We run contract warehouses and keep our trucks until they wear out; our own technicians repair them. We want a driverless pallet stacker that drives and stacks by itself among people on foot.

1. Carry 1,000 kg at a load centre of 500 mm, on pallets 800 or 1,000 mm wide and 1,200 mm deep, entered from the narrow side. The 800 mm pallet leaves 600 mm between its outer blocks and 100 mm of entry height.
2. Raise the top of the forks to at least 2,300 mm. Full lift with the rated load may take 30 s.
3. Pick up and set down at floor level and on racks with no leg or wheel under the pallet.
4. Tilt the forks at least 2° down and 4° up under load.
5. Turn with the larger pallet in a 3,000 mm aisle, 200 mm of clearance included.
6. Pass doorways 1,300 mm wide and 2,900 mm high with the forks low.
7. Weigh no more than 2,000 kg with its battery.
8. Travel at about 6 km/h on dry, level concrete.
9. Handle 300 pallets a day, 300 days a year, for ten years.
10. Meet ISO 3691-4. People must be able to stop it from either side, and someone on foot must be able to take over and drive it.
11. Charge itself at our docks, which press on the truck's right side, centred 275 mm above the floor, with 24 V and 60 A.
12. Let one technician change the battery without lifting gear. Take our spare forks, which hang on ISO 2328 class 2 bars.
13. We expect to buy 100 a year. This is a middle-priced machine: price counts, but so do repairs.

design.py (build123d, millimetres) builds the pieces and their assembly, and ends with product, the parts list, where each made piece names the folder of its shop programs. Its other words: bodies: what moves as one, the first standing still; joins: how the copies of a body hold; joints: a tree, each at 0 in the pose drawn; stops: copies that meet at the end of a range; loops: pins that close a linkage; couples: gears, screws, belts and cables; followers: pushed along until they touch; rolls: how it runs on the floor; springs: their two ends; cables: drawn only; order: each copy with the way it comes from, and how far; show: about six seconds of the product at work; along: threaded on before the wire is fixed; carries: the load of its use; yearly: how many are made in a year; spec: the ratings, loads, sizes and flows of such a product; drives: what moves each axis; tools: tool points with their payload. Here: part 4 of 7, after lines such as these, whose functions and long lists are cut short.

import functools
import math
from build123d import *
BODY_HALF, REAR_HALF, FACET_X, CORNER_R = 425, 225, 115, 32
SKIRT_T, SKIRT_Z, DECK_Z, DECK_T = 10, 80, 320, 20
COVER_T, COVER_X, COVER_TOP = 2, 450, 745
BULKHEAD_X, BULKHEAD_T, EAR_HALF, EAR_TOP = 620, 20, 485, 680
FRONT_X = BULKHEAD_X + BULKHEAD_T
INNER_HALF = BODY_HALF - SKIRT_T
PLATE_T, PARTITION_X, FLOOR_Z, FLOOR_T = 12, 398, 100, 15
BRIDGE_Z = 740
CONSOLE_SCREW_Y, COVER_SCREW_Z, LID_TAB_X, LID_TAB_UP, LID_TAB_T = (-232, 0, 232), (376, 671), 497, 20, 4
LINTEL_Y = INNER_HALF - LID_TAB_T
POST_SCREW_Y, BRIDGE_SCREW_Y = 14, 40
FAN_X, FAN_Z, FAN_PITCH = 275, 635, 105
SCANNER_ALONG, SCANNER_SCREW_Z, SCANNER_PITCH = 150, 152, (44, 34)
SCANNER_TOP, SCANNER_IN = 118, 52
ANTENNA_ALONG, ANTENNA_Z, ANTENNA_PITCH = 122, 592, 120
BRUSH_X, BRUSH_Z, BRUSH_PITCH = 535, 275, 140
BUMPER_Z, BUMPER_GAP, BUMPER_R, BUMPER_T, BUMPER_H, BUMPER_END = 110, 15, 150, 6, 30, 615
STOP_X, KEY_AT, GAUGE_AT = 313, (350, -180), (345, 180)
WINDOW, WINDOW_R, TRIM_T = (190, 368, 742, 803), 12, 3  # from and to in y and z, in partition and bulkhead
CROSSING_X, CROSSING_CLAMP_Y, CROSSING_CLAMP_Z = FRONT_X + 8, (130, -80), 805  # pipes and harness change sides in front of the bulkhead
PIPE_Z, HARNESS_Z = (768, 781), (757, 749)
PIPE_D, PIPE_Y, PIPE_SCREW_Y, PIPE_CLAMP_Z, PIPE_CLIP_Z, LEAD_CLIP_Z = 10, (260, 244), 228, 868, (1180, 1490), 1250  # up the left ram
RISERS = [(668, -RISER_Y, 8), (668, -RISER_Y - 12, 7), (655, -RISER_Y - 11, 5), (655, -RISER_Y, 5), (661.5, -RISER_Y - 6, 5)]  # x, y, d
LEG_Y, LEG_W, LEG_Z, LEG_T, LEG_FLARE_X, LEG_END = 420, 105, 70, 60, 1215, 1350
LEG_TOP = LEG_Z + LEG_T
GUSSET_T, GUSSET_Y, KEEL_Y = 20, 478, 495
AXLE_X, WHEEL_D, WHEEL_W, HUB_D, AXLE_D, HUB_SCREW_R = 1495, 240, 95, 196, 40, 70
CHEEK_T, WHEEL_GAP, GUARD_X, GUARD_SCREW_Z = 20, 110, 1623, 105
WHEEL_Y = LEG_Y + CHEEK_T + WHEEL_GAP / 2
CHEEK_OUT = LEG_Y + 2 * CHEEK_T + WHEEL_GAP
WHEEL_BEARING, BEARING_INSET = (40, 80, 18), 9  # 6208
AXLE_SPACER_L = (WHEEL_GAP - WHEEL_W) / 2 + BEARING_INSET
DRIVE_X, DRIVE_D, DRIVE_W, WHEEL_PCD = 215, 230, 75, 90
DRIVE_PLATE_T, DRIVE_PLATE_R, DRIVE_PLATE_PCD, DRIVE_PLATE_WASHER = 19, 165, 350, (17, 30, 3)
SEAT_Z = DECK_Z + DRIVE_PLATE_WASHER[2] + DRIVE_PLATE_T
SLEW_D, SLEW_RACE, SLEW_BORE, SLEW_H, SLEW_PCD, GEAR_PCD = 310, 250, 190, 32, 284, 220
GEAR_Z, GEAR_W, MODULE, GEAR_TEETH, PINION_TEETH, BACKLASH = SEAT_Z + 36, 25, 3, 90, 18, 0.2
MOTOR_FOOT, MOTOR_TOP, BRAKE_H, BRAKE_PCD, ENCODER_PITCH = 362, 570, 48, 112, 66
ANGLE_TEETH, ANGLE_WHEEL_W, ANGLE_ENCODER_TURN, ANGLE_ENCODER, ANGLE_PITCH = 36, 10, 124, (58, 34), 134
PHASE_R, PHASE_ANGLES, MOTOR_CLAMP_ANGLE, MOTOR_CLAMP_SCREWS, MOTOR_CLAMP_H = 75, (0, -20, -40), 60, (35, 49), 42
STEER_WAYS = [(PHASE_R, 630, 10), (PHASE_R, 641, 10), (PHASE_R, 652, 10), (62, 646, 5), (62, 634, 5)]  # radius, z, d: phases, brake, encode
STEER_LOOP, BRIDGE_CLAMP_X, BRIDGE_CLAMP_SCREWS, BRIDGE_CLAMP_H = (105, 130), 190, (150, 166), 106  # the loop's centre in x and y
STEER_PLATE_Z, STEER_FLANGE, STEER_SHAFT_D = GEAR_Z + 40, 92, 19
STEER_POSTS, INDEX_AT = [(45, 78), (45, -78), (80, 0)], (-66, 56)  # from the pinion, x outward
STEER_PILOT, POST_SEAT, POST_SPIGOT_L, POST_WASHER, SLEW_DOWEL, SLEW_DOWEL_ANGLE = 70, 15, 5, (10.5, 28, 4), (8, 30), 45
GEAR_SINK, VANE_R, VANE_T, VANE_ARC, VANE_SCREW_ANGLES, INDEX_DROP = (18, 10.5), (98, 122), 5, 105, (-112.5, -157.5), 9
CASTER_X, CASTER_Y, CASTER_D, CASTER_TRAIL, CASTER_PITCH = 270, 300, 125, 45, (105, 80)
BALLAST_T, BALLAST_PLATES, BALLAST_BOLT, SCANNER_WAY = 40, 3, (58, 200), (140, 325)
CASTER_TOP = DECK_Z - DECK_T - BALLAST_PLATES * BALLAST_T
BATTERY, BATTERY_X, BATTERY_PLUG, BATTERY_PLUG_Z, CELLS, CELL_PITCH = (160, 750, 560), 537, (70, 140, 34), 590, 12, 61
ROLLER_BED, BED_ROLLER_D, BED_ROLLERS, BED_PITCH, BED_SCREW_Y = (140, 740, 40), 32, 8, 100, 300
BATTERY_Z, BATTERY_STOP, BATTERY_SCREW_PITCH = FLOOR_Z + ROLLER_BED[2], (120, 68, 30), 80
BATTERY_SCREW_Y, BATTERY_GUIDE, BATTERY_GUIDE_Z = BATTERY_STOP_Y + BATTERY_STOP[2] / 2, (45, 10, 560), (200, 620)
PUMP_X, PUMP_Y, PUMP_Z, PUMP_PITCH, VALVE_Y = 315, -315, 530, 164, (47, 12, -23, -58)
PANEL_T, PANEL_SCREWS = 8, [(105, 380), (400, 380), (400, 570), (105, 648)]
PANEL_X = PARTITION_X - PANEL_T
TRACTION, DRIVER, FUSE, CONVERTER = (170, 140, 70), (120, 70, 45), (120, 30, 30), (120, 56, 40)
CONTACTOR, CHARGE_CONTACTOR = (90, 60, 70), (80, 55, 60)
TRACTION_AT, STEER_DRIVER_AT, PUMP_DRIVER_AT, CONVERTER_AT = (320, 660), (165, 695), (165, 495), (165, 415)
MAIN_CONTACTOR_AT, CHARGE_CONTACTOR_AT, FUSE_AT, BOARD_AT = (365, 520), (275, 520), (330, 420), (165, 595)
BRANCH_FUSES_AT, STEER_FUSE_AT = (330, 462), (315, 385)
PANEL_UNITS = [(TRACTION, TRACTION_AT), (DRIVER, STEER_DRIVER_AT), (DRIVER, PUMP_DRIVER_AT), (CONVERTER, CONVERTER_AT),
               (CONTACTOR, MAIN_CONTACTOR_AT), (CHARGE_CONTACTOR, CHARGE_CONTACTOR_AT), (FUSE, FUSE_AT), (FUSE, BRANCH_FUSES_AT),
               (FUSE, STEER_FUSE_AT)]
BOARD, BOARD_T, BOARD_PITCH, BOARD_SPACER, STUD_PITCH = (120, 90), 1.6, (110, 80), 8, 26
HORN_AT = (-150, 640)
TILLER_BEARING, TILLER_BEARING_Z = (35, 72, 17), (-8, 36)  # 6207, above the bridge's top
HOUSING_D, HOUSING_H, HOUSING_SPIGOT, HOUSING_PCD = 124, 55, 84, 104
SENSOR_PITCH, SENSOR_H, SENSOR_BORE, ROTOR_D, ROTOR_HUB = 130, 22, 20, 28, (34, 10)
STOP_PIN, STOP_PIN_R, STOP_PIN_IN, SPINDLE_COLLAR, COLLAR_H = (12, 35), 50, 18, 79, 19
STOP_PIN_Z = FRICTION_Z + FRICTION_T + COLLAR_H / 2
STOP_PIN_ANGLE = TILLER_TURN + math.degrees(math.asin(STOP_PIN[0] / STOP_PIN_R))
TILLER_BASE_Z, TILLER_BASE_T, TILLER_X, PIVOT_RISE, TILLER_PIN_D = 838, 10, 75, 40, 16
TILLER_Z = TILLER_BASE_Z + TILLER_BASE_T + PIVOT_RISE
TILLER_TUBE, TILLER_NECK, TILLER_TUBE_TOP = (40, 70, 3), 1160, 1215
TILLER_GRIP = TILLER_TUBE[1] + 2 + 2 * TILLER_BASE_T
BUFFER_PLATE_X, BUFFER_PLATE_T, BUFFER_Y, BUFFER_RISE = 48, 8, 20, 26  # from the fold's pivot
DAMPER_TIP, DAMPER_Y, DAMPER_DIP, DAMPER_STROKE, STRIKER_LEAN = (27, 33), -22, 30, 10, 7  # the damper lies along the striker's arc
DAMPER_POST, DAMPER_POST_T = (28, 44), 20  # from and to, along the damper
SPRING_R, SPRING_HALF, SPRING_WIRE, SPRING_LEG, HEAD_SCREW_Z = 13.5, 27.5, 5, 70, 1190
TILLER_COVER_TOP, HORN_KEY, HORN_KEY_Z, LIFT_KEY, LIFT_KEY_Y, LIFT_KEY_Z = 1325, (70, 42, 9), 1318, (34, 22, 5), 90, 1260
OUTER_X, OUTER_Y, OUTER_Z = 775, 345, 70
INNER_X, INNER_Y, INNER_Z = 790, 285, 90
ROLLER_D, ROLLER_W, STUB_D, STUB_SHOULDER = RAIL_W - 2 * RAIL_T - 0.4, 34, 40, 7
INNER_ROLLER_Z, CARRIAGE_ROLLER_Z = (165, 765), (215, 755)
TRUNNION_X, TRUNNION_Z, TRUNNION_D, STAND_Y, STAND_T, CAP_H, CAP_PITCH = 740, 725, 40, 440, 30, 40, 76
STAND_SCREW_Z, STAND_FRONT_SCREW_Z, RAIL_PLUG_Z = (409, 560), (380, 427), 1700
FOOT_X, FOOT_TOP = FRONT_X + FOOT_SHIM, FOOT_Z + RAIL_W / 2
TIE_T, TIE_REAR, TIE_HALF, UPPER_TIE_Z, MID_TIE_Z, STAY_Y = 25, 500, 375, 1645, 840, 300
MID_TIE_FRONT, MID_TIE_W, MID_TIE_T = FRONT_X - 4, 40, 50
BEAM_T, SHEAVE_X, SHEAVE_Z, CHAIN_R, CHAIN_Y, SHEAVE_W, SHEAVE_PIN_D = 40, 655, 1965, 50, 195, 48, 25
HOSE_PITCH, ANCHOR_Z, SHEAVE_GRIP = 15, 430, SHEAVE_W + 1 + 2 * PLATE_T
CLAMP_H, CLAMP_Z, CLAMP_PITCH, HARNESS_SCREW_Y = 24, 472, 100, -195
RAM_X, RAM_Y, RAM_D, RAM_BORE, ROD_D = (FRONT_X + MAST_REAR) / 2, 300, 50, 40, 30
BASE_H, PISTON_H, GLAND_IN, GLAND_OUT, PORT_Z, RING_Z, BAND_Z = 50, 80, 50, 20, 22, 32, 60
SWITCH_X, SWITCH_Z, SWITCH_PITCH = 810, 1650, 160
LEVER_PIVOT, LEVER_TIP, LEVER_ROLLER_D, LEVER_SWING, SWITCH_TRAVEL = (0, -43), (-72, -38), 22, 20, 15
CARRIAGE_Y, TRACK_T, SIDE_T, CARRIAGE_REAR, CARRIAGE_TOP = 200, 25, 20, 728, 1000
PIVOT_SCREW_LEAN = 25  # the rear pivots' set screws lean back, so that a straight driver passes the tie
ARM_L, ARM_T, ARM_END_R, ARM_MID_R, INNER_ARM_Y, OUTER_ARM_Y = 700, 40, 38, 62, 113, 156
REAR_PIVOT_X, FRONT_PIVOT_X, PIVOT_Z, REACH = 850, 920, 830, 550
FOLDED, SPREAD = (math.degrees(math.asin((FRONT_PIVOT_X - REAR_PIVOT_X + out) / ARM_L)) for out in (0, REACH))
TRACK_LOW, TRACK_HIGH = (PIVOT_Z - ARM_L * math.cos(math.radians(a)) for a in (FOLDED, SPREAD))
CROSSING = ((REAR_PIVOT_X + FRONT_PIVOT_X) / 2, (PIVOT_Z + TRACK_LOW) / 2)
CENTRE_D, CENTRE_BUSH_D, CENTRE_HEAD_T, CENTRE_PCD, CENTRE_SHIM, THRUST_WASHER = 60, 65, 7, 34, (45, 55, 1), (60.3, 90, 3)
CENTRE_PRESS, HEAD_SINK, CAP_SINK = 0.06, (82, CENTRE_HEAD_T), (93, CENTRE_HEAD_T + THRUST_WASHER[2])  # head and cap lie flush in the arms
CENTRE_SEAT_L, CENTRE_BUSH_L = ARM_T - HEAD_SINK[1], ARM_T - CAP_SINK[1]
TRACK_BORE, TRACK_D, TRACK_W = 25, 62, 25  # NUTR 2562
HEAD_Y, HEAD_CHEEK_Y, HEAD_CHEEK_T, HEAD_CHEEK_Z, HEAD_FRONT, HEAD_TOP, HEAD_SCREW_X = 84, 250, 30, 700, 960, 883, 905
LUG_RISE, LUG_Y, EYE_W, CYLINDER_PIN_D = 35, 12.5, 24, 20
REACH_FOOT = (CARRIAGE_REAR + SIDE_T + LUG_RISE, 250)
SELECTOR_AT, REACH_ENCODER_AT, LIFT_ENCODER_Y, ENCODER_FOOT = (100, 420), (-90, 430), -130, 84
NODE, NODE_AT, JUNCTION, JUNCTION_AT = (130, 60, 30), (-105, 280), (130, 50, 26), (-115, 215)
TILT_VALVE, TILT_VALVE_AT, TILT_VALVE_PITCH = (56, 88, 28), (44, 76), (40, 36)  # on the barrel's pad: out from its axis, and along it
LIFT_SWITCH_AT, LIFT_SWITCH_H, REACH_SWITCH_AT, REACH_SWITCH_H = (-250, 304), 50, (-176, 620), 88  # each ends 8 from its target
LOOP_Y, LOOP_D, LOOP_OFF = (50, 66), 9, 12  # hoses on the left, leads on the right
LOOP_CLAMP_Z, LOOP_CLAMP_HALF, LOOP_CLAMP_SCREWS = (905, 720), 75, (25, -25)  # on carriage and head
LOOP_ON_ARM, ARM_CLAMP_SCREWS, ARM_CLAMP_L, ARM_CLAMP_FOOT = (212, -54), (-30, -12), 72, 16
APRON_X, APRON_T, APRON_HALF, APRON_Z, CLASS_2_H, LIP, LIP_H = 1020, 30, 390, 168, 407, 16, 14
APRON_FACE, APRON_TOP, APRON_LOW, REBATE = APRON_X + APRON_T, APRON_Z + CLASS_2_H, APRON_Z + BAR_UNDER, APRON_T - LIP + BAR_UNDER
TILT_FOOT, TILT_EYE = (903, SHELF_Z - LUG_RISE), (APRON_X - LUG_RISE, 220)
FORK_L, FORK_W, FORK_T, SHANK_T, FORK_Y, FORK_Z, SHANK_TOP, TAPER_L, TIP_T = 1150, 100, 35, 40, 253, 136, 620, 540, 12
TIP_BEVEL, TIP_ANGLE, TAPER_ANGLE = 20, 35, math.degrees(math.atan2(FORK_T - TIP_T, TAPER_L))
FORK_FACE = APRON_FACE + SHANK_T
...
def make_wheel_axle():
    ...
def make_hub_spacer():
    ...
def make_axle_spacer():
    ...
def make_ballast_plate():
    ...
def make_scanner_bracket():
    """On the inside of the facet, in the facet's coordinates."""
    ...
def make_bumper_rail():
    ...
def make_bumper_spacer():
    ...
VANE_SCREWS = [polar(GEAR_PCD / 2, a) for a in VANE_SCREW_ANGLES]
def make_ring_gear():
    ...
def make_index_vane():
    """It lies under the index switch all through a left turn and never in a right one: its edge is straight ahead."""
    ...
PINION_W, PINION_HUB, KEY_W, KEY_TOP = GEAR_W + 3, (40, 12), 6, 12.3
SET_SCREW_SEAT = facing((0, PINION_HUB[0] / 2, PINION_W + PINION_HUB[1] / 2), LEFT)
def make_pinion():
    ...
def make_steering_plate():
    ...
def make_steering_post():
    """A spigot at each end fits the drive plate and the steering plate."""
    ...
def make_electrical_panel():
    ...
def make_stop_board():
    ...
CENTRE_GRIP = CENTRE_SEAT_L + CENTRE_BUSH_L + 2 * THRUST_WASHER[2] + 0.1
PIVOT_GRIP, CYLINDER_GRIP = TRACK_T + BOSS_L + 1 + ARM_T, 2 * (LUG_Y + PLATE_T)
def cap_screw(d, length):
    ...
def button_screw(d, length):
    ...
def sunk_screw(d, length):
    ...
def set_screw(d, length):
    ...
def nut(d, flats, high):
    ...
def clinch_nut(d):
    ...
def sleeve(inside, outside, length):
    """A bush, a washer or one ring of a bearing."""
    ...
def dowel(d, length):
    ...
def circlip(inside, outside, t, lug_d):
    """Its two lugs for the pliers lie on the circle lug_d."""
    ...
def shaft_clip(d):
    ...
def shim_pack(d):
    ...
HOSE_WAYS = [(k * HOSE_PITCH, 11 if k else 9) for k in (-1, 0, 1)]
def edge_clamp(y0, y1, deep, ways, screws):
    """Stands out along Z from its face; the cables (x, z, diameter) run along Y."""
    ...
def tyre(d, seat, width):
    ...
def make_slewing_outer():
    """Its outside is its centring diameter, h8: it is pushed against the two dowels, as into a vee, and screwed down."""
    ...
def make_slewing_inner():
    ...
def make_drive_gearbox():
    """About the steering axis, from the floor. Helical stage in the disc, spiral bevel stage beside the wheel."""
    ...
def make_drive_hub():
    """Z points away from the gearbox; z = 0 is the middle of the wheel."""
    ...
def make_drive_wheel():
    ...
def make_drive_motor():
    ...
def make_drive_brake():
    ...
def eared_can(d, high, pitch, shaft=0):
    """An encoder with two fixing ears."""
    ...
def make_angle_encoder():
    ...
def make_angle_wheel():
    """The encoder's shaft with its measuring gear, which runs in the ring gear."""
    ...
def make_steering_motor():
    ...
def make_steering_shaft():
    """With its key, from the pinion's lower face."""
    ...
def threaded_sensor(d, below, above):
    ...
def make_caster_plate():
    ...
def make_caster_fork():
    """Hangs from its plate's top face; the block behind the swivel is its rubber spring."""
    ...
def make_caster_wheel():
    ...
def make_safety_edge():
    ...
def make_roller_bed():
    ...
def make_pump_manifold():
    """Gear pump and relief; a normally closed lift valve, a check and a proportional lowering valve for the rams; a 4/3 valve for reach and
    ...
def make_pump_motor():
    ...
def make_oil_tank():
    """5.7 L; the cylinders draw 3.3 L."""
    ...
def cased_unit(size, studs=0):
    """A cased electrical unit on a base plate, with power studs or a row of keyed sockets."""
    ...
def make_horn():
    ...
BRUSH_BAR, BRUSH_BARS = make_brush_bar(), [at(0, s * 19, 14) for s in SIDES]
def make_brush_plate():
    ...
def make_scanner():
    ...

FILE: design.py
# ---- Bought units: tiller
def make_tiller_head():
    """About the arm's axis, from the floor: housing with its raised rear cover, two wings and two grip loops."""
    sections = ((TILLER_NECK, -28, 28, 44), (1215, -42, 32, 52), (1290, -58, 28, 58), (1355, -62, 28, 60), (1395, -52, 24, 54))
    with BuildPart() as part:
        for z, x0, _, half in sections:
            with BuildSketch(Plane.XY.offset(z)):
                patch(x0 - 3, 0, 17 - half, half - 17, 3)
        loft()
        split(bisect_by=Plane.XY.offset(TILLER_COVER_TOP), keep=Keep.BOTTOM)
        for z, x0, x1, half in sections:
            with BuildSketch(Plane.XY.offset(z)):
                patch(x0, x1, -half, half, 14)
        loft()
        with BuildSketch(Plane(HORN_KEY_SEAT)):
            RectangleRounded(HORN_KEY[0] + 1, HORN_KEY[1] + 1, 6.5)
        extrude(amount=HORN_KEY[2], mode=CUT)
        with BuildSketch(Plane.YZ.offset(-40)) as wings:
            corners = about_y((30, 1178), (150, 1203), (172, 1238), (40, 1312))
            outline(*corners)
            round_off(wings, 14, *corners[1:3], *corners[5:7])
        extrude(amount=24)
        for s in SIDES:
            with BuildLine(Plane.YZ.offset(-28)) as grip:
                FilletPolyline(*((s * y, z) for y, z in ((45, 1332), (203, 1338), (196, 1240), (120, 1200))), radius=44)
            with BuildSketch(Plane(grip.line @ 0, z_dir=grip.line % 0)):
                Circle(15)
            sweep(path=grip.line)
        block(-TILLER_TUBE[0] / 2, TILLER_TUBE[0] / 2, -TILLER_TUBE[1] / 2 - 0.2, TILLER_TUBE[1] / 2 + 0.2, TILLER_NECK, TILLER_TUBE_TOP, 5, CUT)
        rod(CLEAR[6], 20, *(across(19, s * 18, HEAD_SCREW_Z) for s in SIDES), mode=CUT)
        rod(12, 14, *(across(26, s * 18, HEAD_SCREW_Z) for s in SIDES), mode=CUT)
        rod(46, 12, *(outward(s, -18, 54, 1370) for s in SIDES), mode=CUT)
    return part.part


def make_butterfly():
    with BuildPart() as part:
        turned((0, 0), (44, 0), (44, 14), (34, 20), (0, 20))
        with BuildSketch(Plane.XY.offset(12)):
            SlotOverall(64, 13)
        extrude(amount=38)
        fillet(part.edges().group_by(Axis.Z)[-1], 5)
    return part.part


def tiller_key(size):
    with BuildPart() as part:
        block(-size[0] / 2, size[0] / 2, -size[1] / 2, size[1] / 2, 0, size[2], 6)
        fillet(part.edges().group_by(Axis.Z)[-1], 2)
    return part.part


def make_belly_button():
    with BuildPart() as part:
        with BuildSketch(Plane.XZ) as sketch:
            outline((-58, 0), (26, 0), (20, 26), (-34, 28))
            round_off(sketch, 14, (20, 26), (-34, 28))
        extrude(amount=46, both=True)
    return part.part


def make_tiller_spring():
    """Eleven turns on the pivot pin, one leg in the base and one inside the arm."""
    tip = Vector(TILLER_TUBE[0] / 2 - TILLER_TUBE[2] - SPRING_WIRE / 2 - SPRING_R, 0, SPRING_LEG)
    with BuildPart() as part:
        rod(2 * SPRING_R + SPRING_WIRE + 0.2, 2 * SPRING_HALF + 7, facing((0, -SPRING_HALF - 3.5, 0), LEFT))
        rod(2 * SPRING_R - SPRING_WIRE - 0.2, 2 * SPRING_HALF + 7, facing((0, -SPRING_HALF - 3.5, 0), LEFT), mode=CUT)
        rod(SPRING_WIRE, PIVOT_RISE + 9, flipped(SPRING_R, -SPRING_HALF))
        rod(SPRING_WIRE, tip.length, facing((SPRING_R, SPRING_HALF, 0), tip))
    return part.part


def make_tiller_sensor():
    with BuildPart() as part:
        add(eared_can(58, SENSOR_H, SENSOR_PITCH, ROTOR_D + 0.2))
        rod(ROTOR_D + 12.2, 6.2, at(z=7.9), mode=CUT)
    return part.part


ROTOR_SCREW_SEAT = facing((0, ROTOR_HUB[0] / 2, SENSOR_H + 0.5 + ROTOR_HUB[1] / 2), LEFT)


def make_sensor_rotor():
    hub = SENSOR_H + 0.5
    with BuildPart() as part:
        turned((SENSOR_BORE, 1), (ROTOR_D, 1), (ROTOR_D, 8), (ROTOR_D + 12, 8), (ROTOR_D + 12, 14), (ROTOR_D, 14), (ROTOR_D, hub),
               (ROTOR_HUB[0], hub), (ROTOR_HUB[0], hub + ROTOR_HUB[1]), (SENSOR_BORE, hub + ROTOR_HUB[1]))
        bore(4, 9, ROTOR_SCREW_SEAT)
    return part.part


def make_tiller_buffer():
    """From the arm's face forward, as is its pad."""
    with BuildPart() as part:
        turned((0, 5), (22, 5), (22, 12), (12, 12), (12, 44), (11, 45), (0, 45))
        hexagon(6, 40, 45, CUT)
    return part.part


def make_buffer_pad():
    with BuildPart() as part:
        turned((0, 0), (20, 0), (22, 1), (22, 5), (0, 5))
    return part.part


def make_tiller_damper():
    """From the plunger's tip, pushed in. The sleeve on its nose guides the plunger and takes the side load off the rod."""
    with BuildPart() as part:
        turned((8.05, 3), (16, 3), (16, DAMPER_POST[0]), (12, DAMPER_POST[0]), (12, 80), (0, 80), (0, 17 + DAMPER_STROKE), (10, 17 + DAMPER_STROKE),
               (10, 13), (8.05, 13))
    return part.part


def make_damper_rod():
    with BuildPart() as part:
        turned((0, 0), (3, 0), (8, 1), (8, 13 + DAMPER_STROKE), (9.95, 13 + DAMPER_STROKE), (9.95, 17 + DAMPER_STROKE), (0, 17 + DAMPER_STROKE))
    return part.part

# ---- Bought units: mast and reach
def make_mast_roller():
    """A combined bearing: the small roller in its face takes the side thrust."""
    with BuildPart() as part:
        turned((STUB_D + 2, 0), (ROLLER_D - 6, 0), (ROLLER_D, 3), (ROLLER_D, ROLLER_W - 3), (ROLLER_D - 6, ROLLER_W), (0, ROLLER_W),
               (0, ROLLER_W - 5), (STUB_D, ROLLER_W - 5), (STUB_D, 1))
        block(-14, 14, -9, 9, ROLLER_W, ROLLER_W + 2.8, 3)
    return part.part


def make_track_roller():
    """A yoke roller: inner ring and side washers, and the crowned outer ring between them."""
    with BuildPart() as part:
        turned((TRACK_BORE + 2, 0), (44, 0), (44, 0.5), (TRACK_D - 2, 0.5), (TRACK_D, 1.5), (TRACK_D, TRACK_W - 1.5), (TRACK_D - 2, TRACK_W - 0.5),
               (44, TRACK_W - 0.5), (44, TRACK_W), (TRACK_BORE + 2, TRACK_W), (TRACK_BORE, TRACK_W - 1), (TRACK_BORE, 1))
    return part.part


def make_sheave_race():
    with BuildPart() as part:
        turned((SHEAVE_PIN_D, 0), (58, 0), (58, 4.9), (50, 4.9), (50, SHEAVE_W - 4.9), (58, SHEAVE_W - 4.9), (58, SHEAVE_W), (SHEAVE_PIN_D, SHEAVE_W))
    return part.part


def make_chain_sheave():
    tread = 2 * CHAIN_R - 12
    with BuildPart() as part:
        turned((50.1, 5), (108, 5), (108, 9), (tread, 11), (tread, SHEAVE_W - 11), (108, SHEAVE_W - 9), (108, SHEAVE_W - 5), (50.1, SHEAVE_W - 5))
    return part.part


def make_chain_anchor():
    """From the underside of its plate."""
    with BuildPart() as part:
        turned((0, -24), (14, -24), (16, -23), (16, 50), (0, 50))
        block(-10, 10, -14, 14, 50, 88, 3)
        for y in (-6, 6):
            block(-10, 10, y - 2.5, y + 2.5, 66, 88, mode=CUT)
    return part.part


def make_port_fitting():
    with BuildPart() as part:
        hexagon(17, 0, 9)
        turned((0, -14), (12, -14), (12, 0), (13, 9), (13, 16), (0, 16))
        rod(6, 30, at(z=-14), mode=CUT)
    return part.part


def make_port_plug():
    with BuildPart() as part:
        hexagon(17, 0, 9)
        rod(12, 14, flipped())
    return part.part


def make_drain_fitting():
    with BuildPart() as part:
        hexagon(8, 0, 6)
        turned((0, -3.5), (5, -3.5), (5, 0), (7.8, 6), (7.8, 15), (0, 15))
        rod(2.5, 19, at(z=-3.5), mode=CUT)
    return part.part


def cylinder_eye(z, neck):
    rod(40, EYE_W, facing((0, -EYE_W / 2, z), LEFT))
    block(-13, 13, -EYE_W / 2 + 0.5, EYE_W / 2 - 0.5, *sorted((z, z + neck)))
    rod(CYLINDER_PIN_D, EYE_W, facing((0, -EYE_W / 2, z), LEFT), mode=CUT)


def cylinder_barrel(bore_d, stroke, gland, feed=None):
    """feed: where a tube along the barrel brings the rod side's port. Without it, both ports lie in a pad for a flanged valve."""
    end = 67 + stroke + gland
    with BuildPart() as part:
        turned((0, 30), (bore_d + 6, 30), (bore_d + 10, 32), (bore_d + 10, end), (28.1, end), (28.1, 67 + stroke), (bore_d, 67 + stroke),
               (bore_d, 42), (0, 42))
        cylinder_eye(0, 31)
        if feed:
            rod(16, 12, *(outward(1, 0, bore_d / 2 + 3, z) for z in (44, end - 18, feed)))
            rod(8, end - 18 - feed, at(0, bore_d / 2 + 10, feed))
        else:
            (wide, long, _), (out, middle) = TILT_VALVE, TILT_VALVE_AT
            block(-wide / 2, wide / 2, 24, out, middle - long / 2 + 1, middle + long / 2)
            rod(bore_d, 25 + stroke, at(z=42), mode=CUT)
            tapped(6, 10, *(TILT_VALVE_SEAT * at(*p) for p in four(*TILT_VALVE_PITCH)))
    return part.part


def cylinder_rod(bore_d, closed, neck):
    with BuildPart() as part:
        turned((0, 42), (bore_d - 0.1, 42), (bore_d - 0.1, 67), (28, 67), (28, closed - neck), (0, closed - neck))
        cylinder_eye(closed, -neck - 1)
    return part.part


def make_tilt_valve():
    """Flanged on the cylinder's ports: it holds the load without a hose between, and lets it down only as fast as oil is fed in."""
    wide, long, high = TILT_VALVE
    with BuildPart() as part:
        block(-wide / 2, wide / 2, -long / 2, long / 2, 0, high, 2)
        rod(19, 14, *(facing((x, long / 2, high / 2), LEFT) for x, _ in two(wide / 2)))
        bore(12, 12, PRESSURE_PORT)
        bore(CLEAR[6], high, *(at(*p, high) for p in four(*TILT_VALVE_PITCH)))
        bore(11, 6, *(at(*p, high) for p in four(*TILT_VALVE_PITCH)))
    return part.part


def make_pressure_sensor():
    """It feels the load's moment on the forks, as pressure under the tilt piston."""
    with BuildPart() as part:
        hexagon(22, 0, 10)
        turned((0, -10), (12, -10), (12, 0), (20, 0), (20, 38), (18, 40), (0, 40))
    return part.part


def safety_switch(high):
    """It senses along Z, and is on only while steel is near."""
    with BuildPart() as part:
        block(-15, 15, -20, 42, 0, 4, 3)
        block(-15, 15, -20, 20, 4, high, 3)
        bore(CLEAR[6], 4, *(at(*p, 4) for p in switch_screws()))
    return part.part


def make_selector_valve():
    with BuildPart() as part:
        block(-50, 50, -20, 20, 0, 4, 4)
        block(-32, 32, -30, 30, 4, 48)
        rod(36, 34, facing((0, -30, 26), RIGHT))
        bore(CLEAR[6], 4, *(at(*p, 4) for p in two(ENCODER_FOOT)))
    return part.part


def make_wire_encoder():
    with BuildPart() as part:
        block(-50, 50, -10, 10, 0, 4, 4)
        block(-28, 28, -12, 56, 4, 62, 6)
        rod(44, 34, across(28, 32, 36))
        bore(CLEAR[6], 4, *(at(*p, 4) for p in two(ENCODER_FOOT)))
    return part.part


def make_fork():
    """About the corner between the blade's top and the shank's face; its width lies along Z. The hooks fit ISO 2328 class 2 bars."""
    top, low, high = SHANK_TOP - FORK_Z, APRON_Z - FORK_Z - HOOK_PLAY, APRON_TOP - FORK_Z
    lip, hook, run = -SHANK_T - LIP - HOOK_PLAY, -SHANK_T - LIP - 13, TIP_BEVEL / math.tan(math.radians(TIP_ANGLE))
    with BuildPart() as part:
        with BuildSketch() as sketch:
            outline((0, 0), (0, top - 15), (-15, top), (hook, top), (hook, high - 12), (lip, high - 12), (lip, high), (-SHANK_T, high),
                    (-SHANK_T, low), (lip, low), (lip, low + 12), (hook, low + 12), (hook, low - 25), (-SHANK_T, low - 35), (-SHANK_T, -FORK_T),
                    (FORK_L - TAPER_L, -FORK_T), (FORK_L, -TIP_T), (FORK_L, 0))
            round_off(sketch, HEEL_R, (0, 0))
            round_off(sketch, 25, (-SHANK_T, -FORK_T))
        extrude(amount=FORK_W)
        fillet([edge for side in (0, -1) for edge in part.edges().group_by(Axis.Z)[side] if min(edge.center().X, edge.center().Y) > -0.1], 2)
        with BuildSketch(Plane.XZ):
            for z, s in ((0, 1), (FORK_W, -1)):
                outline((FORK_L - run, z), (FORK_L, z), (FORK_L, z + s * TIP_BEVEL))
        extrude(amount=FORK_T, both=True, mode=CUT)
        bore(8, top - high, facing((LATCH_IN - SHANK_T - LIP, top, FORK_W / 2), LEFT))
        way = inset([(-SHANK_T / 2, GROOVE_TOP), (-SHANK_T / 2, -GROOVE_DROP), (PHOTOCELL_X, -GROOVE_DROP)], -GROOVE_W / 2)
        for z in (0, FORK_W - GROOVE_W):
            extrude(folded(way, GROOVE_W, 30, Plane.XY.offset(z)), GROOVE_W, dir=UP, mode=CUT)
        block(PHOTOCELL_X - 18, PHOTOCELL_X + 4, -GROOVE_DROP - 3, 3 - GROOVE_DROP, 0, FORK_W, 2, CUT)
        block(PHOTOCELL_X, FORK_L, -FORK_T, -PHOTOCELL_DROP, (FORK_W - SIGHT_W) / 2, (FORK_W + SIGHT_W) / 2, mode=CUT)
        with BuildSketch(Plane(PHOTOCELL_SEAT)) as pocket:
            RectangleRounded(24, 42, 4)
        extrude(pocket.sketch, FORK_T, mode=CUT)
        tapped(3, 6.5, *(PHOTOCELL_SEAT * at(0, s * 14) for s in SIDES))
    return part.part


def make_mast_switch():
    with BuildPart() as part:
        block(-44, 22, -95, 95, 0, 4, 8)
        block(-20, 20, -30, 62, 4, 34, 4)
        block(-15, 15, -56, -30, 4, 28, 4)
        rod(8.1, 20, at(*LEVER_PIVOT, 8), mode=CUT)
        rod(14.2, 6.2, at(*LEVER_PIVOT, 11.9), mode=CUT)
        bore(CLEAR[6], 4, *(at(0, s * SWITCH_PITCH / 2, 4) for s in SIDES))
    return part.part


def make_switch_lever():
    with BuildPart() as part:
        with BuildSketch(Plane.XY.offset(28.5)):
            link(LEVER_PIVOT, 7, LEVER_TIP, 5)
        extrude(amount=4)
        rod(8, 20.5, at(*LEVER_PIVOT, 8.1))
        rod(14, 6, at(*LEVER_PIVOT, 12))
        rod(8, 10, at(*LEVER_TIP, 19))
        rod(LEVER_ROLLER_D, 14, at(*LEVER_TIP, 6))
    return part.part


# ---- Bought units: sensors, lamps and screen
def make_pallet_camera():
    with BuildPart() as part:
        block(-77, 77, -29, 29, 0, 4, 6)
        block(-50, 50, -150, 24, 0, 32, 10)
        bore(22, 2, *(at(0, y, 32) for y in (-20, -62, -104)))
        bore(CLEAR[6], 4, *(at(*p, 4) for p in four(*CAMERA_SCREWS)))
    return part.part


def make_photocell():
    with BuildPart() as part:
        block(-10, 10, -19, 19, 0, 10, 2)
        bore(CLEAR[3], 10, *(at(0, s * 14, 10) for s in SIDES))
    return part.part


def make_line_lamp():
    with BuildPart() as part:
        with BuildSketch(Plane.YZ):
            outline((-20, 0), (22, 0), (22, 48), (10, 58), (-20, 28))
            for z in (14, 22, 30, 38):
                patch(15, 22, z, z + 4, mode=CUT)
        extrude(amount=70, both=True)
        tapped(5, 11, *(flipped(*p) for p in two(LAMP_PITCH)))
    return part.part


def make_lamp_lens():
    with BuildPart() as part:
        with BuildSketch(Plane((0, -5, 43), x_dir=AHEAD, z_dir=(0, -1, 1))):
            SlotOverall(130, 34)
        extrude(amount=6)
    return part.part


def make_indicator():
    with BuildPart() as part:
        with BuildSketch():
            SlotOverall(92, 36, rotation=90)
        extrude(amount=16)
        fillet(part.edges().group_by(Axis.Z)[-1], 7)
        tapped(5, 10, *(flipped(0, s * INDICATOR_PITCH / 2) for s in SIDES))
    return part.part


def make_lidar():
    with BuildPart() as part:
        block(-33, 33, -33, 33, 0, 26, 8)
        rod(62, 36, at(z=26))
        fillet(part.edges().group_by(Axis.Z)[-1], 12)
        tapped(5, 11, *(flipped(0, y) for y, _ in two(LIDAR_PITCH)))
    return part.part


def make_depth_camera():
    with BuildPart() as part:
        with BuildSketch():
            SlotOverall(96, 28)
        extrude(amount=26)
        bore(11, 1.5, *(at(x, 0, 26) for x in (-30, 0, 30)))
        tapped(5, 10, *(flipped(*p) for p in two(LIDAR_PITCH)))
    return part.part


def make_screen():
    with BuildPart() as part:
        block(-119, 119, -81, 81, COVER_T, 30, 4)
        block(0.3 - SCREEN[0] / 2, SCREEN[0] / 2 - 0.3, 0.3 - SCREEN[1] / 2, SCREEN[1] / 2 - 0.3, 0.3, COVER_T, 2)
        tapped(3, 8, *(flipped(*p, COVER_T) for p in four(*SCREEN_PITCH)))
    return part.part


if __name__ == "__main__":
    def each(shape, *places):
        return [place * shape for place in places]

    def in_lugs(x, z):
        """A cylinder pin through a pair of lugs, from the left."""
        return inward(1, x, CYLINDER_GRIP / 2, z)

    def clip_on(pin, grip):
        return pin * at(z=grip + SHIM_PACK + 0.1)

    steer_axis, on_spindle = at(DRIVE_X), at(DRIVE_X, 0, TILLER_BASE_Z)
    drive_axle = facing((DRIVE_X, 0, DRIVE_D / 2), RIGHT, AHEAD)
    steer_plate = STEERING * at(z=STEER_PLATE_Z)
    bridge_clamp = facing((BRIDGE_CLAMP_X, 0, BRIDGE_Z - PLATE_T), DOWN, LEFT)
    bridge_ways = [(2 * STEER_LOOP[1] - r, BRIDGE_Z - PLATE_T - z, d) for r, z, d in STEER_WAYS]
    motor_ways = [(r, z - MOTOR_TOP - BRAKE_H, d) for r, z, d in STEER_WAYS]
    hubs = [outward(s, AXLE_X, WHEEL_Y - WHEEL_W / 2, WHEEL_D / 2) for s in SIDES]
    wheel_bearings = [hub * at(z=z) for hub in hubs for z in (BEARING_INSET, WHEEL_W - BEARING_INSET - WHEEL_BEARING[2])]
    axles = [inward(s, AXLE_X, CHEEK_OUT, WHEEL_D / 2) for s in SIDES]
    casters = [at(CASTER_X, s * CASTER_Y, CASTER_TOP) for s in SIDES]
    scanner_brackets = [on_facet(s, SCANNER_ALONG, SCANNER_SCREW_Z) for s in SIDES]
    scanners = [place * facing((0, SCANNER_TOP - SCANNER_SCREW_Z, -SCANNER_IN), LEFT, AHEAD) for place in scanner_brackets]
    on_panel = lambda y, z: rearward(PANEL_X, y, z)
    in_box = lambda y, z: rearward(BOX_FRONT_X, y, z)
    roller_bed = at(BATTERY_X, 0, FLOOR_Z)
    battery_guide_places = [facing((PARTITION_X + PLATE_T + BATTERY_GUIDE[0] / 2, BATTERY_GUIDE[2] / 2, z), RIGHT, AHEAD) for z in BATTERY_GUIDE_Z]
    battery_screw_places = [roller_bed * at(*p, BATTERY_STOP[1]) for s in SIDES for p in two(BATTERY_SCREW_PITCH, 0, s * BATTERY_SCREW_Y)]
    fan, antenna, brush = outward(1, FAN_X, BODY_HALF, FAN_Z), on_facet(-1, ANTENNA_ALONG, ANTENNA_Z), outward(-1, BRUSH_X, BODY_HALF, BRUSH_Z)
    buttons = [on_chamfer(s, STOP_X) for s in SIDES]
    tiller_bearings = [at(DRIVE_X, 0, BRIDGE_Z + z) for z in TILLER_BEARING_Z]
    tiller_sensor, buffer_plate = flipped(DRIVE_X, 0, BRIDGE_Z - PLATE_T), across(TILLER_X + BUFFER_PLATE_X, 0, TILLER_Z)
    buffer = across(TILLER_X + TILLER_TUBE[0] / 2, BUFFER_Y, TILLER_Z + BUFFER_RISE)
    buffer_nut_places = [*(buffer_plate * at(*p, BUFFER_PLATE_T) for p in ((BUFFER_Y, BUFFER_RISE), (0, 0))), DAMPER_PLACE * at(z=DAMPER_POST[1])]
    tiller_lugs = [beside(s, TILLER_TUBE[1] / 2 + 1, TILLER_BASE_T, TILLER_X, TILLER_Z) for s in SIDES]
    tiller_pin = inward(1, TILLER_X, TILLER_GRIP / 2, TILLER_Z)
    stubs = [outward(s, OUTER_X, INNER_Y, z) for s in SIDES for z in INNER_ROLLER_Z]
    stubs += [outward(s, INNER_X, CARRIAGE_Y + TRACK_T, z) for s in SIDES for z in CARRIAGE_ROLLER_Z]
    rams = [at(RAM_X, s * RAM_Y) for s in SIDES]
    ports = [ram * outward(s, 0, RAM_D / 2, FOOT_TOP + PORT_Z) for ram in rams for s in SIDES]
    sheave_ys = (CHAIN_Y, -CHAIN_Y, 0)
    sheave_pins = [facing((SHEAVE_X, y - math.copysign(SHEAVE_GRIP / 2, y), SHEAVE_Z), (0, math.copysign(1, y), 0)) for y in sheave_ys]
    sheaves = [pin * at(z=PLATE_T + 0.5) for pin in sheave_pins]
    anchors = [at(SHEAVE_X - CHAIN_R, s * CHAIN_Y, UPPER_TIE_Z) for s in SIDES] + [at(SHEAVE_X + CHAIN_R, s * CHAIN_Y, ANCHOR_Z) for s in SIDES]
    turned_over = flipped(z=ARM_T)
    inner_arms = [on_inner_arm(s, INNER_ARM_Y, ARM_T) * way for s, way in zip(SIDES, (at(), turned_over))]
    outer_arms = [beside(s, OUTER_ARM_Y, ARM_T, FRONT_PIVOT_X, PIVOT_Z) * at(turn=-FOLDED - 90) * way
                  for s, way in zip(SIDES, (turned_over, at()))]
    pivot_pins = [*(inward(s, REAR_PIVOT_X, CARRIAGE_Y + TRACK_T, PIVOT_Z) * at(turn=s * PIVOT_SCREW_LEAN) for s in SIDES),
                  *(outward(s, FRONT_PIVOT_X, HEAD_Y, PIVOT_Z) for s in SIDES)]
    centre_pins = [outward(s, CROSSING[0], INNER_ARM_Y + HEAD_SINK[1], CROSSING[1]) for s in SIDES]
    centre_bushes = [pin * at(z=CENTRE_SEAT_L + THRUST_WASHER[2]) for pin in centre_pins]
    pin_screw = at(z=12) * set_screw(6, 12)
    cylinder_pins = [in_lugs(*p) for p in (REACH_FOOT, REACH_EYE, TILT_FOOT, TILT_EYE)]
    encoders = [at(CARRIAGE_REAR + SIDE_T / 2, LIFT_ENCODER_Y, CARRIAGE_TOP, 90), across(CARRIAGE_REAR + SIDE_T, *REACH_ENCODER_AT)]
    forks = [beside(s, FORK_Y - FORK_W / 2, FORK_W, FORK_FACE, FORK_Z) for s in SIDES]
    pallet_camera, mast_switch = across(APRON_FACE, 0, CAMERA_Z), outward(1, SWITCH_X, OUTER_Y, SWITCH_Z)
    lamps = [outward(s, SIDE_LAMP_AT[0], BOX_HALF, SIDE_LAMP_AT[1]) for s in SIDES] + [rearward(POST_BOX_REAR, 0, TOP_LAMP_Z)]
    indicators = [outward(s, INDICATOR_AT[0], BOX_HALF, INDICATOR_AT[1]) for s in SIDES]
    lidar, depth_camera = at(LIDAR_X, 0, POST_BOX_TOP), BRACKET_PLACE * CAMERA_SEAT
    tie_clamp, carriage_clamp = at(SHEAVE_X - CHAIN_R, 0, UPPER_TIE_Z + TIE_T), rearward(CARRIAGE_REAR, 0, CLAMP_Z)
    window_middles = two(WINDOW[0] + WINDOW[1], 0, (WINDOW[2] + WINDOW[3]) / 2)
    crossing_clamps = [facing((FRONT_X, y, CROSSING_CLAMP_Z), AHEAD, UP) for y in CROSSING_CLAMP_Y]
    pipe_clamp = across(MID_TIE_FRONT, PIPE_SCREW_Y, PIPE_CLAMP_Z)
    pipe_ways = [(y - PIPE_SCREW_Y, CROSSING_X - MID_TIE_FRONT, PIPE_D) for y in PIPE_Y]
    ram_clips = [*(at(RAM_X, RAM_Y, z) for z in PIPE_CLIP_Z), at(RAM_X, -RAM_Y, LEAD_CLIP_Z)]
    harness_ways = [(-18, 15, 7), *((y - HARNESS_SCREW_Y, x - FRONT_X, d) for x, y, d in RISERS)]
    crossing_ways = [(z - CROSSING_CLAMP_Z, CROSSING_X - FRONT_X, d) for z, d in zip((*PIPE_Z, *HARNESS_Z), (PIPE_D, PIPE_D, 8, 7))]
    carriage_ways = [(y, CARRIAGE_REAR - SHEAVE_X - CHAIN_R, d) for y, d in HOSE_WAYS]
    harness_clamp = across(FRONT_X, HARNESS_SCREW_Y, UPPER_TIE_Z + TIE_T / 2)
    guard_screw_places = [across(GUARD_X + PLATE_T, y, GUARD_SCREW_Z) for s in SIDES for y, _ in two(WHEEL_GAP + CHEEK_T, s * WHEEL_Y)]
    axle_set_screw_places = [flipped(AXLE_X, s * y, (WHEEL_D - AXLE_D + RUN) / 2 - 25) for s in SIDES
                             for y in (LEG_Y + CHEEK_T / 2, CHEEK_OUT - CHEEK_T / 2)]
    ballast_plate_places = [place(z=CASTER_TOP + (k + up) * BALLAST_T) for place, up in ((at, 0), (flipped, 1)) for k in range(BALLAST_PLATES)]
    bridge_screw_places = [*(across(PARTITION_X + PLATE_T, s * BRIDGE_SCREW_Y, BRIDGE_Z - PLATE_T / 2) for s in SIDES),
                           *(at(COVER_T + PLATE_T / 2, s * POST_SCREW_Y, BRIDGE_Z) for s in SIDES)]
    turn_stop_places = [*(at(*polar(STOP_PIN_R, s * STOP_PIN_ANGLE, DRIVE_X), BRIDGE_Z + HOUSING_H - STOP_PIN_IN) for s in SIDES),
                        across(DRIVE_X + SPINDLE_COLLAR / 2 - STOP_PIN_IN, 0, BRIDGE_Z + STOP_PIN_Z)]
    trunnion_screw_places = [at(*p, TRUNNION_Z + CAP_H) for s in SIDES for p in two(CAP_PITCH, TRUNNION_X, s * (STAND_Y + STAND_T / 2))]
    stand_screw_places = [rearward(BULKHEAD_X + 0.1, s * (STAND_Y + STAND_T / 2), z) for s in SIDES for z in STAND_SCREW_Z]
    stand_front_places = [across(TRUNNION_X + 75, s * (STAND_Y + STAND_T / 2), z) for s in SIDES for z in STAND_FRONT_SCREW_Z]
    sheave_hanger_places = [facing((SHEAVE_X, y + d, SHEAVE_Z), RIGHT, AHEAD) for y in sheave_ys
                            for d in (SHEAVE_GRIP / 2, PLATE_T - SHEAVE_GRIP / 2)]
    track_stubs = [*(inward(s, FRONT_PIVOT_X, INNER_ARM_Y, TRACK_LOW) for s in SIDES),
                   *(outward(s, REAR_PIVOT_X, OUTER_ARM_Y + ARM_T, TRACK_LOW) for s in SIDES)]
    centre_caps = [pin * at(z=CENTRE_GRIP) for pin in centre_pins]
    axle_shim_places = [*(axle * at(z=CHEEK_OUT - LEG_Y) for axle in axles),
                        *(axle * at(z=CHEEK_T + z) for axle in axles for z in (WHEEL_GAP - SHIM_PACK - 0.1, 0.1))]
    axle_spacer_places = [hub * at(z=z) for hub in hubs for z in (BEARING_INSET - AXLE_SPACER_L + SHIM_PACK + 0.1, WHEEL_W - BEARING_INSET)]
    node, junction_box = (across(CARRIAGE_REAR + SIDE_T, *p) for p in (NODE_AT, JUNCTION_AT))
    lift_switch, reach_switch = across(FRONT_X, *LIFT_SWITCH_AT), across(CARRIAGE_REAR + SIDE_T, *REACH_SWITCH_AT)
    tilt_valve = TILT_RAM_AT * TILT_VALVE_SEAT
    tilt_sensor, sensor_box = (rearward(APRON_X, *p) for p in (TILT_SENSOR_AT, SENSOR_BOX_AT))
    loop_clamps = [across(CARRIAGE_REAR + SIDE_T, 0, LOOP_CLAMP_Z[0]), rearward(HEAD_FRONT, 0, LOOP_CLAMP_Z[1])]
    loop_ways = [(s * y, LOOP_OFF, LOOP_D) for s in SIDES for y in LOOP_Y]
    arm_clamps = [on_inner_arm(1, s * INNER_ARM_Y, 0) * facing((LOOP_ON_ARM[0], 0, 0), (0, 0, s), LEFT) for s in SIDES]
    reset, service_socket = (on_box_side(-1, *p) for p in (RESET_AT, SERVICE_SOCKET_AT))
    lamp_screw_places = [*(place * flipped(*p, -BOX_T) for place in lamps[:2] for p in two(LAMP_PITCH)),
                         *(place * flipped(0, s * INDICATOR_PITCH / 2, -BOX_T) for place in indicators for s in SIDES)]
    post_screw_places = [*(lidar * flipped(0, y, -COVER_T) for y, _ in two(LIDAR_PITCH)),
                         *(across(POST_BOX_REAR + COVER_T, y, z) for z in (TOP_LAMP_Z, BRACKET_Z) for y, _ in two(LAMP_PITCH))]
    clamp_screw_places = [*(tie_clamp * at(0, y, CLAMP_H) for y, _ in two(CLAMP_PITCH)), *(carriage_clamp * at(*p, 30) for p in two(CLAMP_PITCH)),
                          harness_clamp * at(z=30), *(clamp * at(z=30) for clamp in crossing_clamps)]

    assembly = Compound(children=[
        across(BULKHEAD_X) * make_bulkhead(),  # Bulkhead-1
        at() * make_skirt(),  # Skirt-1
        at(z=DECK_Z - DECK_T) * make_deck(),  # Deck-1
        across(PARTITION_X) * make_partition(),  # Partition-1
        at(z=FLOOR_Z - FLOOR_T) * make_battery_floor(),  # Battery floor-1
        beside(-1, INNER_HALF, SKIRT_T) * make_side_wall(),  # Side wall-1
        beside(1, LINTEL_Y - PLATE_T, PLATE_T) * make_lintel(),  # Lintel-1
        *each(make_battery_guide(), *battery_guide_places),  # Battery guide
        *each(make_lid_tab(), at(LID_TAB_X), at(LID_TAB_X, turn=180)),  # Lid tab
        across(COVER_T) * make_rear_post(),  # Rear post-1
        *each(make_leg(), at(z=LEG_Z), flipped(z=LEG_TOP)),  # Leg
        *each(make_gusset(), *(beside(s, GUSSET_Y, GUSSET_T, FRONT_X, LEG_TOP) for s in SIDES)),  # Gusset
        *each(make_keel(), *(beside(s, KEEL_Y, GUSSET_T, FRONT_X, LEG_Z) for s in SIDES)),  # Keel
        *each(make_wheel_cheek(), *(beside(s, y, CHEEK_T, AXLE_X, WHEEL_D / 2) for s in SIDES for y in (LEG_Y, CHEEK_OUT - CHEEK_T))),  # Wheel cheek
        *each(make_wheel_guard(), *(across(GUARD_X, s * WHEEL_Y, GUARD_SCREW_Z) for s in SIDES)),  # Wheel guard
        *each(button_screw(8, 25), *guard_screw_places),  # Guard screw
        *each(make_wheel_hub(), *hubs),  # Wheel hub
        *each(button_screw(6, 12), *(hub * at(0, HUB_SCREW_R, WHEEL_W - 3) for hub in hubs)),  # Hub screw
        *each(tyre(WHEEL_D, HUB_D + 0.1, WHEEL_W), *(hub * at(z=WHEEL_W / 2) for hub in hubs)),  # Load tyre
        *each(sleeve(AXLE_D, 53, WHEEL_BEARING[2]), *wheel_bearings),  # Wheel bearing inner
        *each(sleeve(53.2, *WHEEL_BEARING[1:]), *wheel_bearings),  # Wheel bearing outer
        *each(make_hub_spacer(), *(hub * at(z=BEARING_INSET + WHEEL_BEARING[2]) for hub in hubs)),  # Hub spacer
        *each(circlip(70, 83.5, 2.5, 68), *(hub * at(z=WHEEL_W - BEARING_INSET) for hub in hubs)),  # Hub circlip
        *each(make_axle_spacer(), *axle_spacer_places),  # Axle spacer
        *each(shim_pack(AXLE_D), *axle_shim_places),  # Axle shim
        *each(make_wheel_axle(), *axles),  # Wheel axle
        *each(shaft_clip(AXLE_D), *(clip_on(axle, CHEEK_OUT - LEG_Y) for axle in axles)),  # Axle circlip
        *each(set_screw(8, 25), *axle_set_screw_places),  # Axle set screw
        *each(make_ballast_plate(), *ballast_plate_places),  # Ballast plate
        *each(cap_screw(16, 140), *(flipped(BALLAST_BOLT[0], s * BALLAST_BOLT[1], CASTER_TOP) for s in SIDES)),  # Ballast screw
        *each(make_caster_plate(), *casters),  # Caster plate
        *each(make_caster_fork(), *casters),  # Caster fork
        *each(make_caster_wheel(), *(facing((CASTER_X - CASTER_TRAIL, s * CASTER_Y, CASTER_D / 2), LEFT) for s in SIDES)),  # Caster wheel

        *each(cap_screw(12, 150), *(place * flipped(*p, -8) for place in casters for p in four(*CASTER_PITCH))),  # Caster screw
        *each(make_scanner_bracket(), *scanner_brackets),  # Scanner bracket
        *each(make_scanner(), *scanners),  # Scanner
        *each(button_screw(5, 10), *(place * at(*p, 4) for place in scanners for p in two(44))),  # Scanner screw
        *each(button_screw(6, 20), *(place * at(*p) for place in scanner_brackets for p in four(*SCANNER_PITCH))),  # Corner screw
        *each(clinch_nut(6), *(place * flipped(*p, -SKIRT_T - 4) for place in scanner_brackets for p in four(*SCANNER_PITCH))),  # Corner nut
        at() * make_bumper_rail(),  # Bumper rail-1
        *each(make_bumper_spacer(), *BUMPER_SCREWS),  # Bumper spacer
        *each(sunk_screw(6, 30), *(place * at(z=BUMPER_GAP + BUMPER_T - 0.1) for place in BUMPER_SCREWS)),  # Bumper screw
        at() * make_safety_edge(),  # Safety edge-1
        brush * make_brush_plate(),  # Brush plate-1
        *each(BRUSH_BAR, *(brush * place for place in BRUSH_BARS)),  # Brush bar
        *each(cap_screw(6, 20), *(brush * at(*p, 12) for p in two(BRUSH_PITCH))),  # Brush screw

        *each(sleeve(*DRIVE_PLATE_WASHER), *(at(*p, DECK_Z) for p in DRIVE_PLATE_SCREWS)),  # Drive plate washer
        at(z=SEAT_Z - DRIVE_PLATE_T) * make_drive_plate(),  # Drive plate-1
        *each(cap_screw(16, 40), *(at(*p, SEAT_Z) for p in DRIVE_PLATE_SCREWS)),  # Drive plate screw
        at(DRIVE_X, 0, SEAT_Z) * make_slewing_outer(),  # Slewing outer-1
        at(DRIVE_X, 0, SEAT_Z) * make_slewing_inner(),  # Slewing inner-1
        *each(cap_screw(10, 40), *(at(*p, SEAT_Z + SLEW_H - 11) for p in ring(SLEW_PCD, 8, 22.5, DRIVE_X))),  # Slewing screw
        *each(dowel(*SLEW_DOWEL), *(at(*p, SEAT_Z - SLEW_DOWEL[1] / 2) for p in SLEW_DOWELS)),  # Slewing dowel
        steer_axis * make_drive_gearbox(),  # Drive gearbox-1
        steer_axis * make_drive_motor(),  # Drive motor-1
        drive_axle * make_drive_hub(),  # Drive hub-1
        drive_axle * make_drive_wheel(),  # Drive wheel-1
        drive_axle * tyre(DRIVE_D, 180, DRIVE_W),  # Drive tyre-1
        *each(cap_screw(10, 35), *(drive_axle * at(*p, 5) for p in ring(WHEEL_PCD, 5))),  # Wheel screw
        at(DRIVE_X, 0, MOTOR_TOP) * make_drive_brake(),  # Drive brake-1
        *each(cap_screw(6, 60), *(at(*p, MOTOR_TOP + BRAKE_H) for p in ring(BRAKE_PCD, 3, 0, DRIVE_X))),  # Brake screw
        at(DRIVE_X, 0, MOTOR_TOP + BRAKE_H) * eared_can(50, 26, ENCODER_PITCH),  # Drive encoder-1
        *each(cap_screw(5, 12), *(at(*p, MOTOR_TOP + BRAKE_H + 4) for p in two(ENCODER_PITCH, DRIVE_X))),  # Drive encoder screw
        at(DRIVE_X, 0, GEAR_Z) * make_ring_gear(),  # Ring gear-1
        *each(cap_screw(10, 70), *(at(*p, GEAR_Z + GEAR_W - GEAR_SINK[1]) for p in ring(GEAR_PCD, 8, 0, DRIVE_X))),  # Ring gear screw
        at(DRIVE_X, 0, GEAR_Z + GEAR_W) * make_index_vane(),  # Index vane-1
        *each(sunk_screw(4, 12), *(steer_axis * at(*p, GEAR_Z + GEAR_W + VANE_T - 0.1) for p in VANE_SCREWS)),  # Vane screw
        *each(make_steering_post(), *(STEERING * at(*p, SEAT_Z) for p in STEER_POSTS)),  # Steering post
        steer_plate * make_steering_plate(),  # Steering plate-1
        *each(sleeve(*POST_WASHER), *(steer_plate * at(*p, PLATE_T) for p in STEER_POSTS)),  # Steering post washer
        *each(cap_screw(10, 110), *(steer_plate * at(*p, PLATE_T + POST_WASHER[2]) for p in STEER_POSTS)),  # Steering post screw
        steer_plate * at(z=PLATE_T) * make_steering_motor(),  # Steering motor-1
        PINION_PLACE * make_steering_shaft(),  # Steering shaft-1
        *each(cap_screw(6, 20), *(steer_plate * at(*p, PLATE_T + 10) for p in four(STEER_FLANGE, STEER_FLANGE))),  # Steering motor screw
        PINION_PLACE * make_pinion(),  # Pinion-1
        PINION_PLACE * SET_SCREW_SEAT * at(z=10 - (PINION_HUB[0] - STEER_SHAFT_D) / 2) * set_screw(5, 10),  # Pinion set screw-1
        steer_plate * at(*INDEX_AT) * threaded_sensor(12, INDEX_DROP, 36),  # Index switch-1
        *each(nut(12, 17, 4), *(steer_plate * at(*INDEX_AT, z) for z in (PLATE_T, -4))),  # Index nut
        ANGLE_PLACE * make_angle_encoder(),  # Angle encoder-1
        ANGLE_PLACE * at(turn=180 / ANGLE_TEETH) * make_angle_wheel(),  # Angle wheel-1
        *each(cap_screw(5, 12), *(ANGLE_PLACE * at(*p, 4) for p in two(ANGLE_PITCH))),  # Angle encoder screw
        MOTOR_CLAMP * edge_clamp(27, 84, MOTOR_CLAMP_H, motor_ways, MOTOR_CLAMP_SCREWS),  # Motor clamp-1
        *each(cap_screw(6, 45), *(MOTOR_CLAMP * at(r, 0, MOTOR_CLAMP_H - 8) for r in MOTOR_CLAMP_SCREWS)),  # Motor clamp screw
        bridge_clamp * edge_clamp(140, 206, BRIDGE_CLAMP_H, bridge_ways, BRIDGE_CLAMP_SCREWS),  # Bridge clamp-1
        *each(cap_screw(6, 110), *(bridge_clamp * at(y, 0, BRIDGE_CLAMP_H - 8) for y in BRIDGE_CLAMP_SCREWS)),  # Bridge clamp screw

        PUMP * make_pump_manifold(),  # Pump manifold-1
        PUMP * make_pump_motor(),  # Pump motor-1
        PUMP * make_oil_tank(),  # Oil tank-1
        *each(cap_screw(10, 20), *(rearward(PARTITION_X - 8, *p) for p in two(PUMP_PITCH, PUMP_Y, PUMP_Z))),  # Pump screw
        across(PANEL_X) * make_electrical_panel(),  # Electrical panel-1
        *each(cap_screw(6, 20), *(on_panel(*p) for p in PANEL_SCREWS)),  # Panel screw
        on_panel(*TRACTION_AT) * cased_unit(TRACTION, 5),  # Traction controller-1
        on_panel(*STEER_DRIVER_AT) * cased_unit(DRIVER, 5),  # Steering driver-1
        on_panel(*PUMP_DRIVER_AT) * cased_unit(DRIVER, 3),  # Pump controller-1
        on_panel(*CONVERTER_AT) * cased_unit(CONVERTER),  # Converter-1
        on_panel(*MAIN_CONTACTOR_AT) * cased_unit(CONTACTOR, 2),  # Contactor-1
        on_panel(*CHARGE_CONTACTOR_AT) * cased_unit(CHARGE_CONTACTOR, 2),  # Charge contactor-1
        on_panel(*FUSE_AT) * cased_unit(FUSE, 2),  # Main fuse-1
        on_panel(*BRANCH_FUSES_AT) * cased_unit(FUSE, 4),  # Branch fuses-1
        on_panel(*STEER_FUSE_AT) * cased_unit(FUSE, 2),  # Steering fuse-1
        *each(cap_screw(5, 10), *(on_panel(*p) * at(z=4) for size, place in PANEL_UNITS for p in unit_screws(size, *place))),  # Unit screw
        *each(sleeve(3.2, 6, BOARD_SPACER), *(on_panel(*p) for p in four(*BOARD_PITCH, *BOARD_AT))),  # Board spacer
        on_panel(*BOARD_AT) * at(z=BOARD_SPACER) * make_stop_board(),  # Stop board-1
        *each(cap_screw(3, 16), *(on_panel(*p) * at(z=BOARD_SPACER + BOARD_T) for p in four(*BOARD_PITCH, *BOARD_AT))),  # Board screw
        rearward(PARTITION_X, *HORN_AT) * make_horn(),  # Horn-1
        rearward(PARTITION_X - 4, *HORN_AT) * cap_screw(6, 16),  # Horn screw-1
        roller_bed * make_roller_bed(),  # Roller bed-1
        *each(cap_screw(8, 16), *(roller_bed * at(0, s * BED_SCREW_Y, 4) for s in SIDES)),  # Bed screw
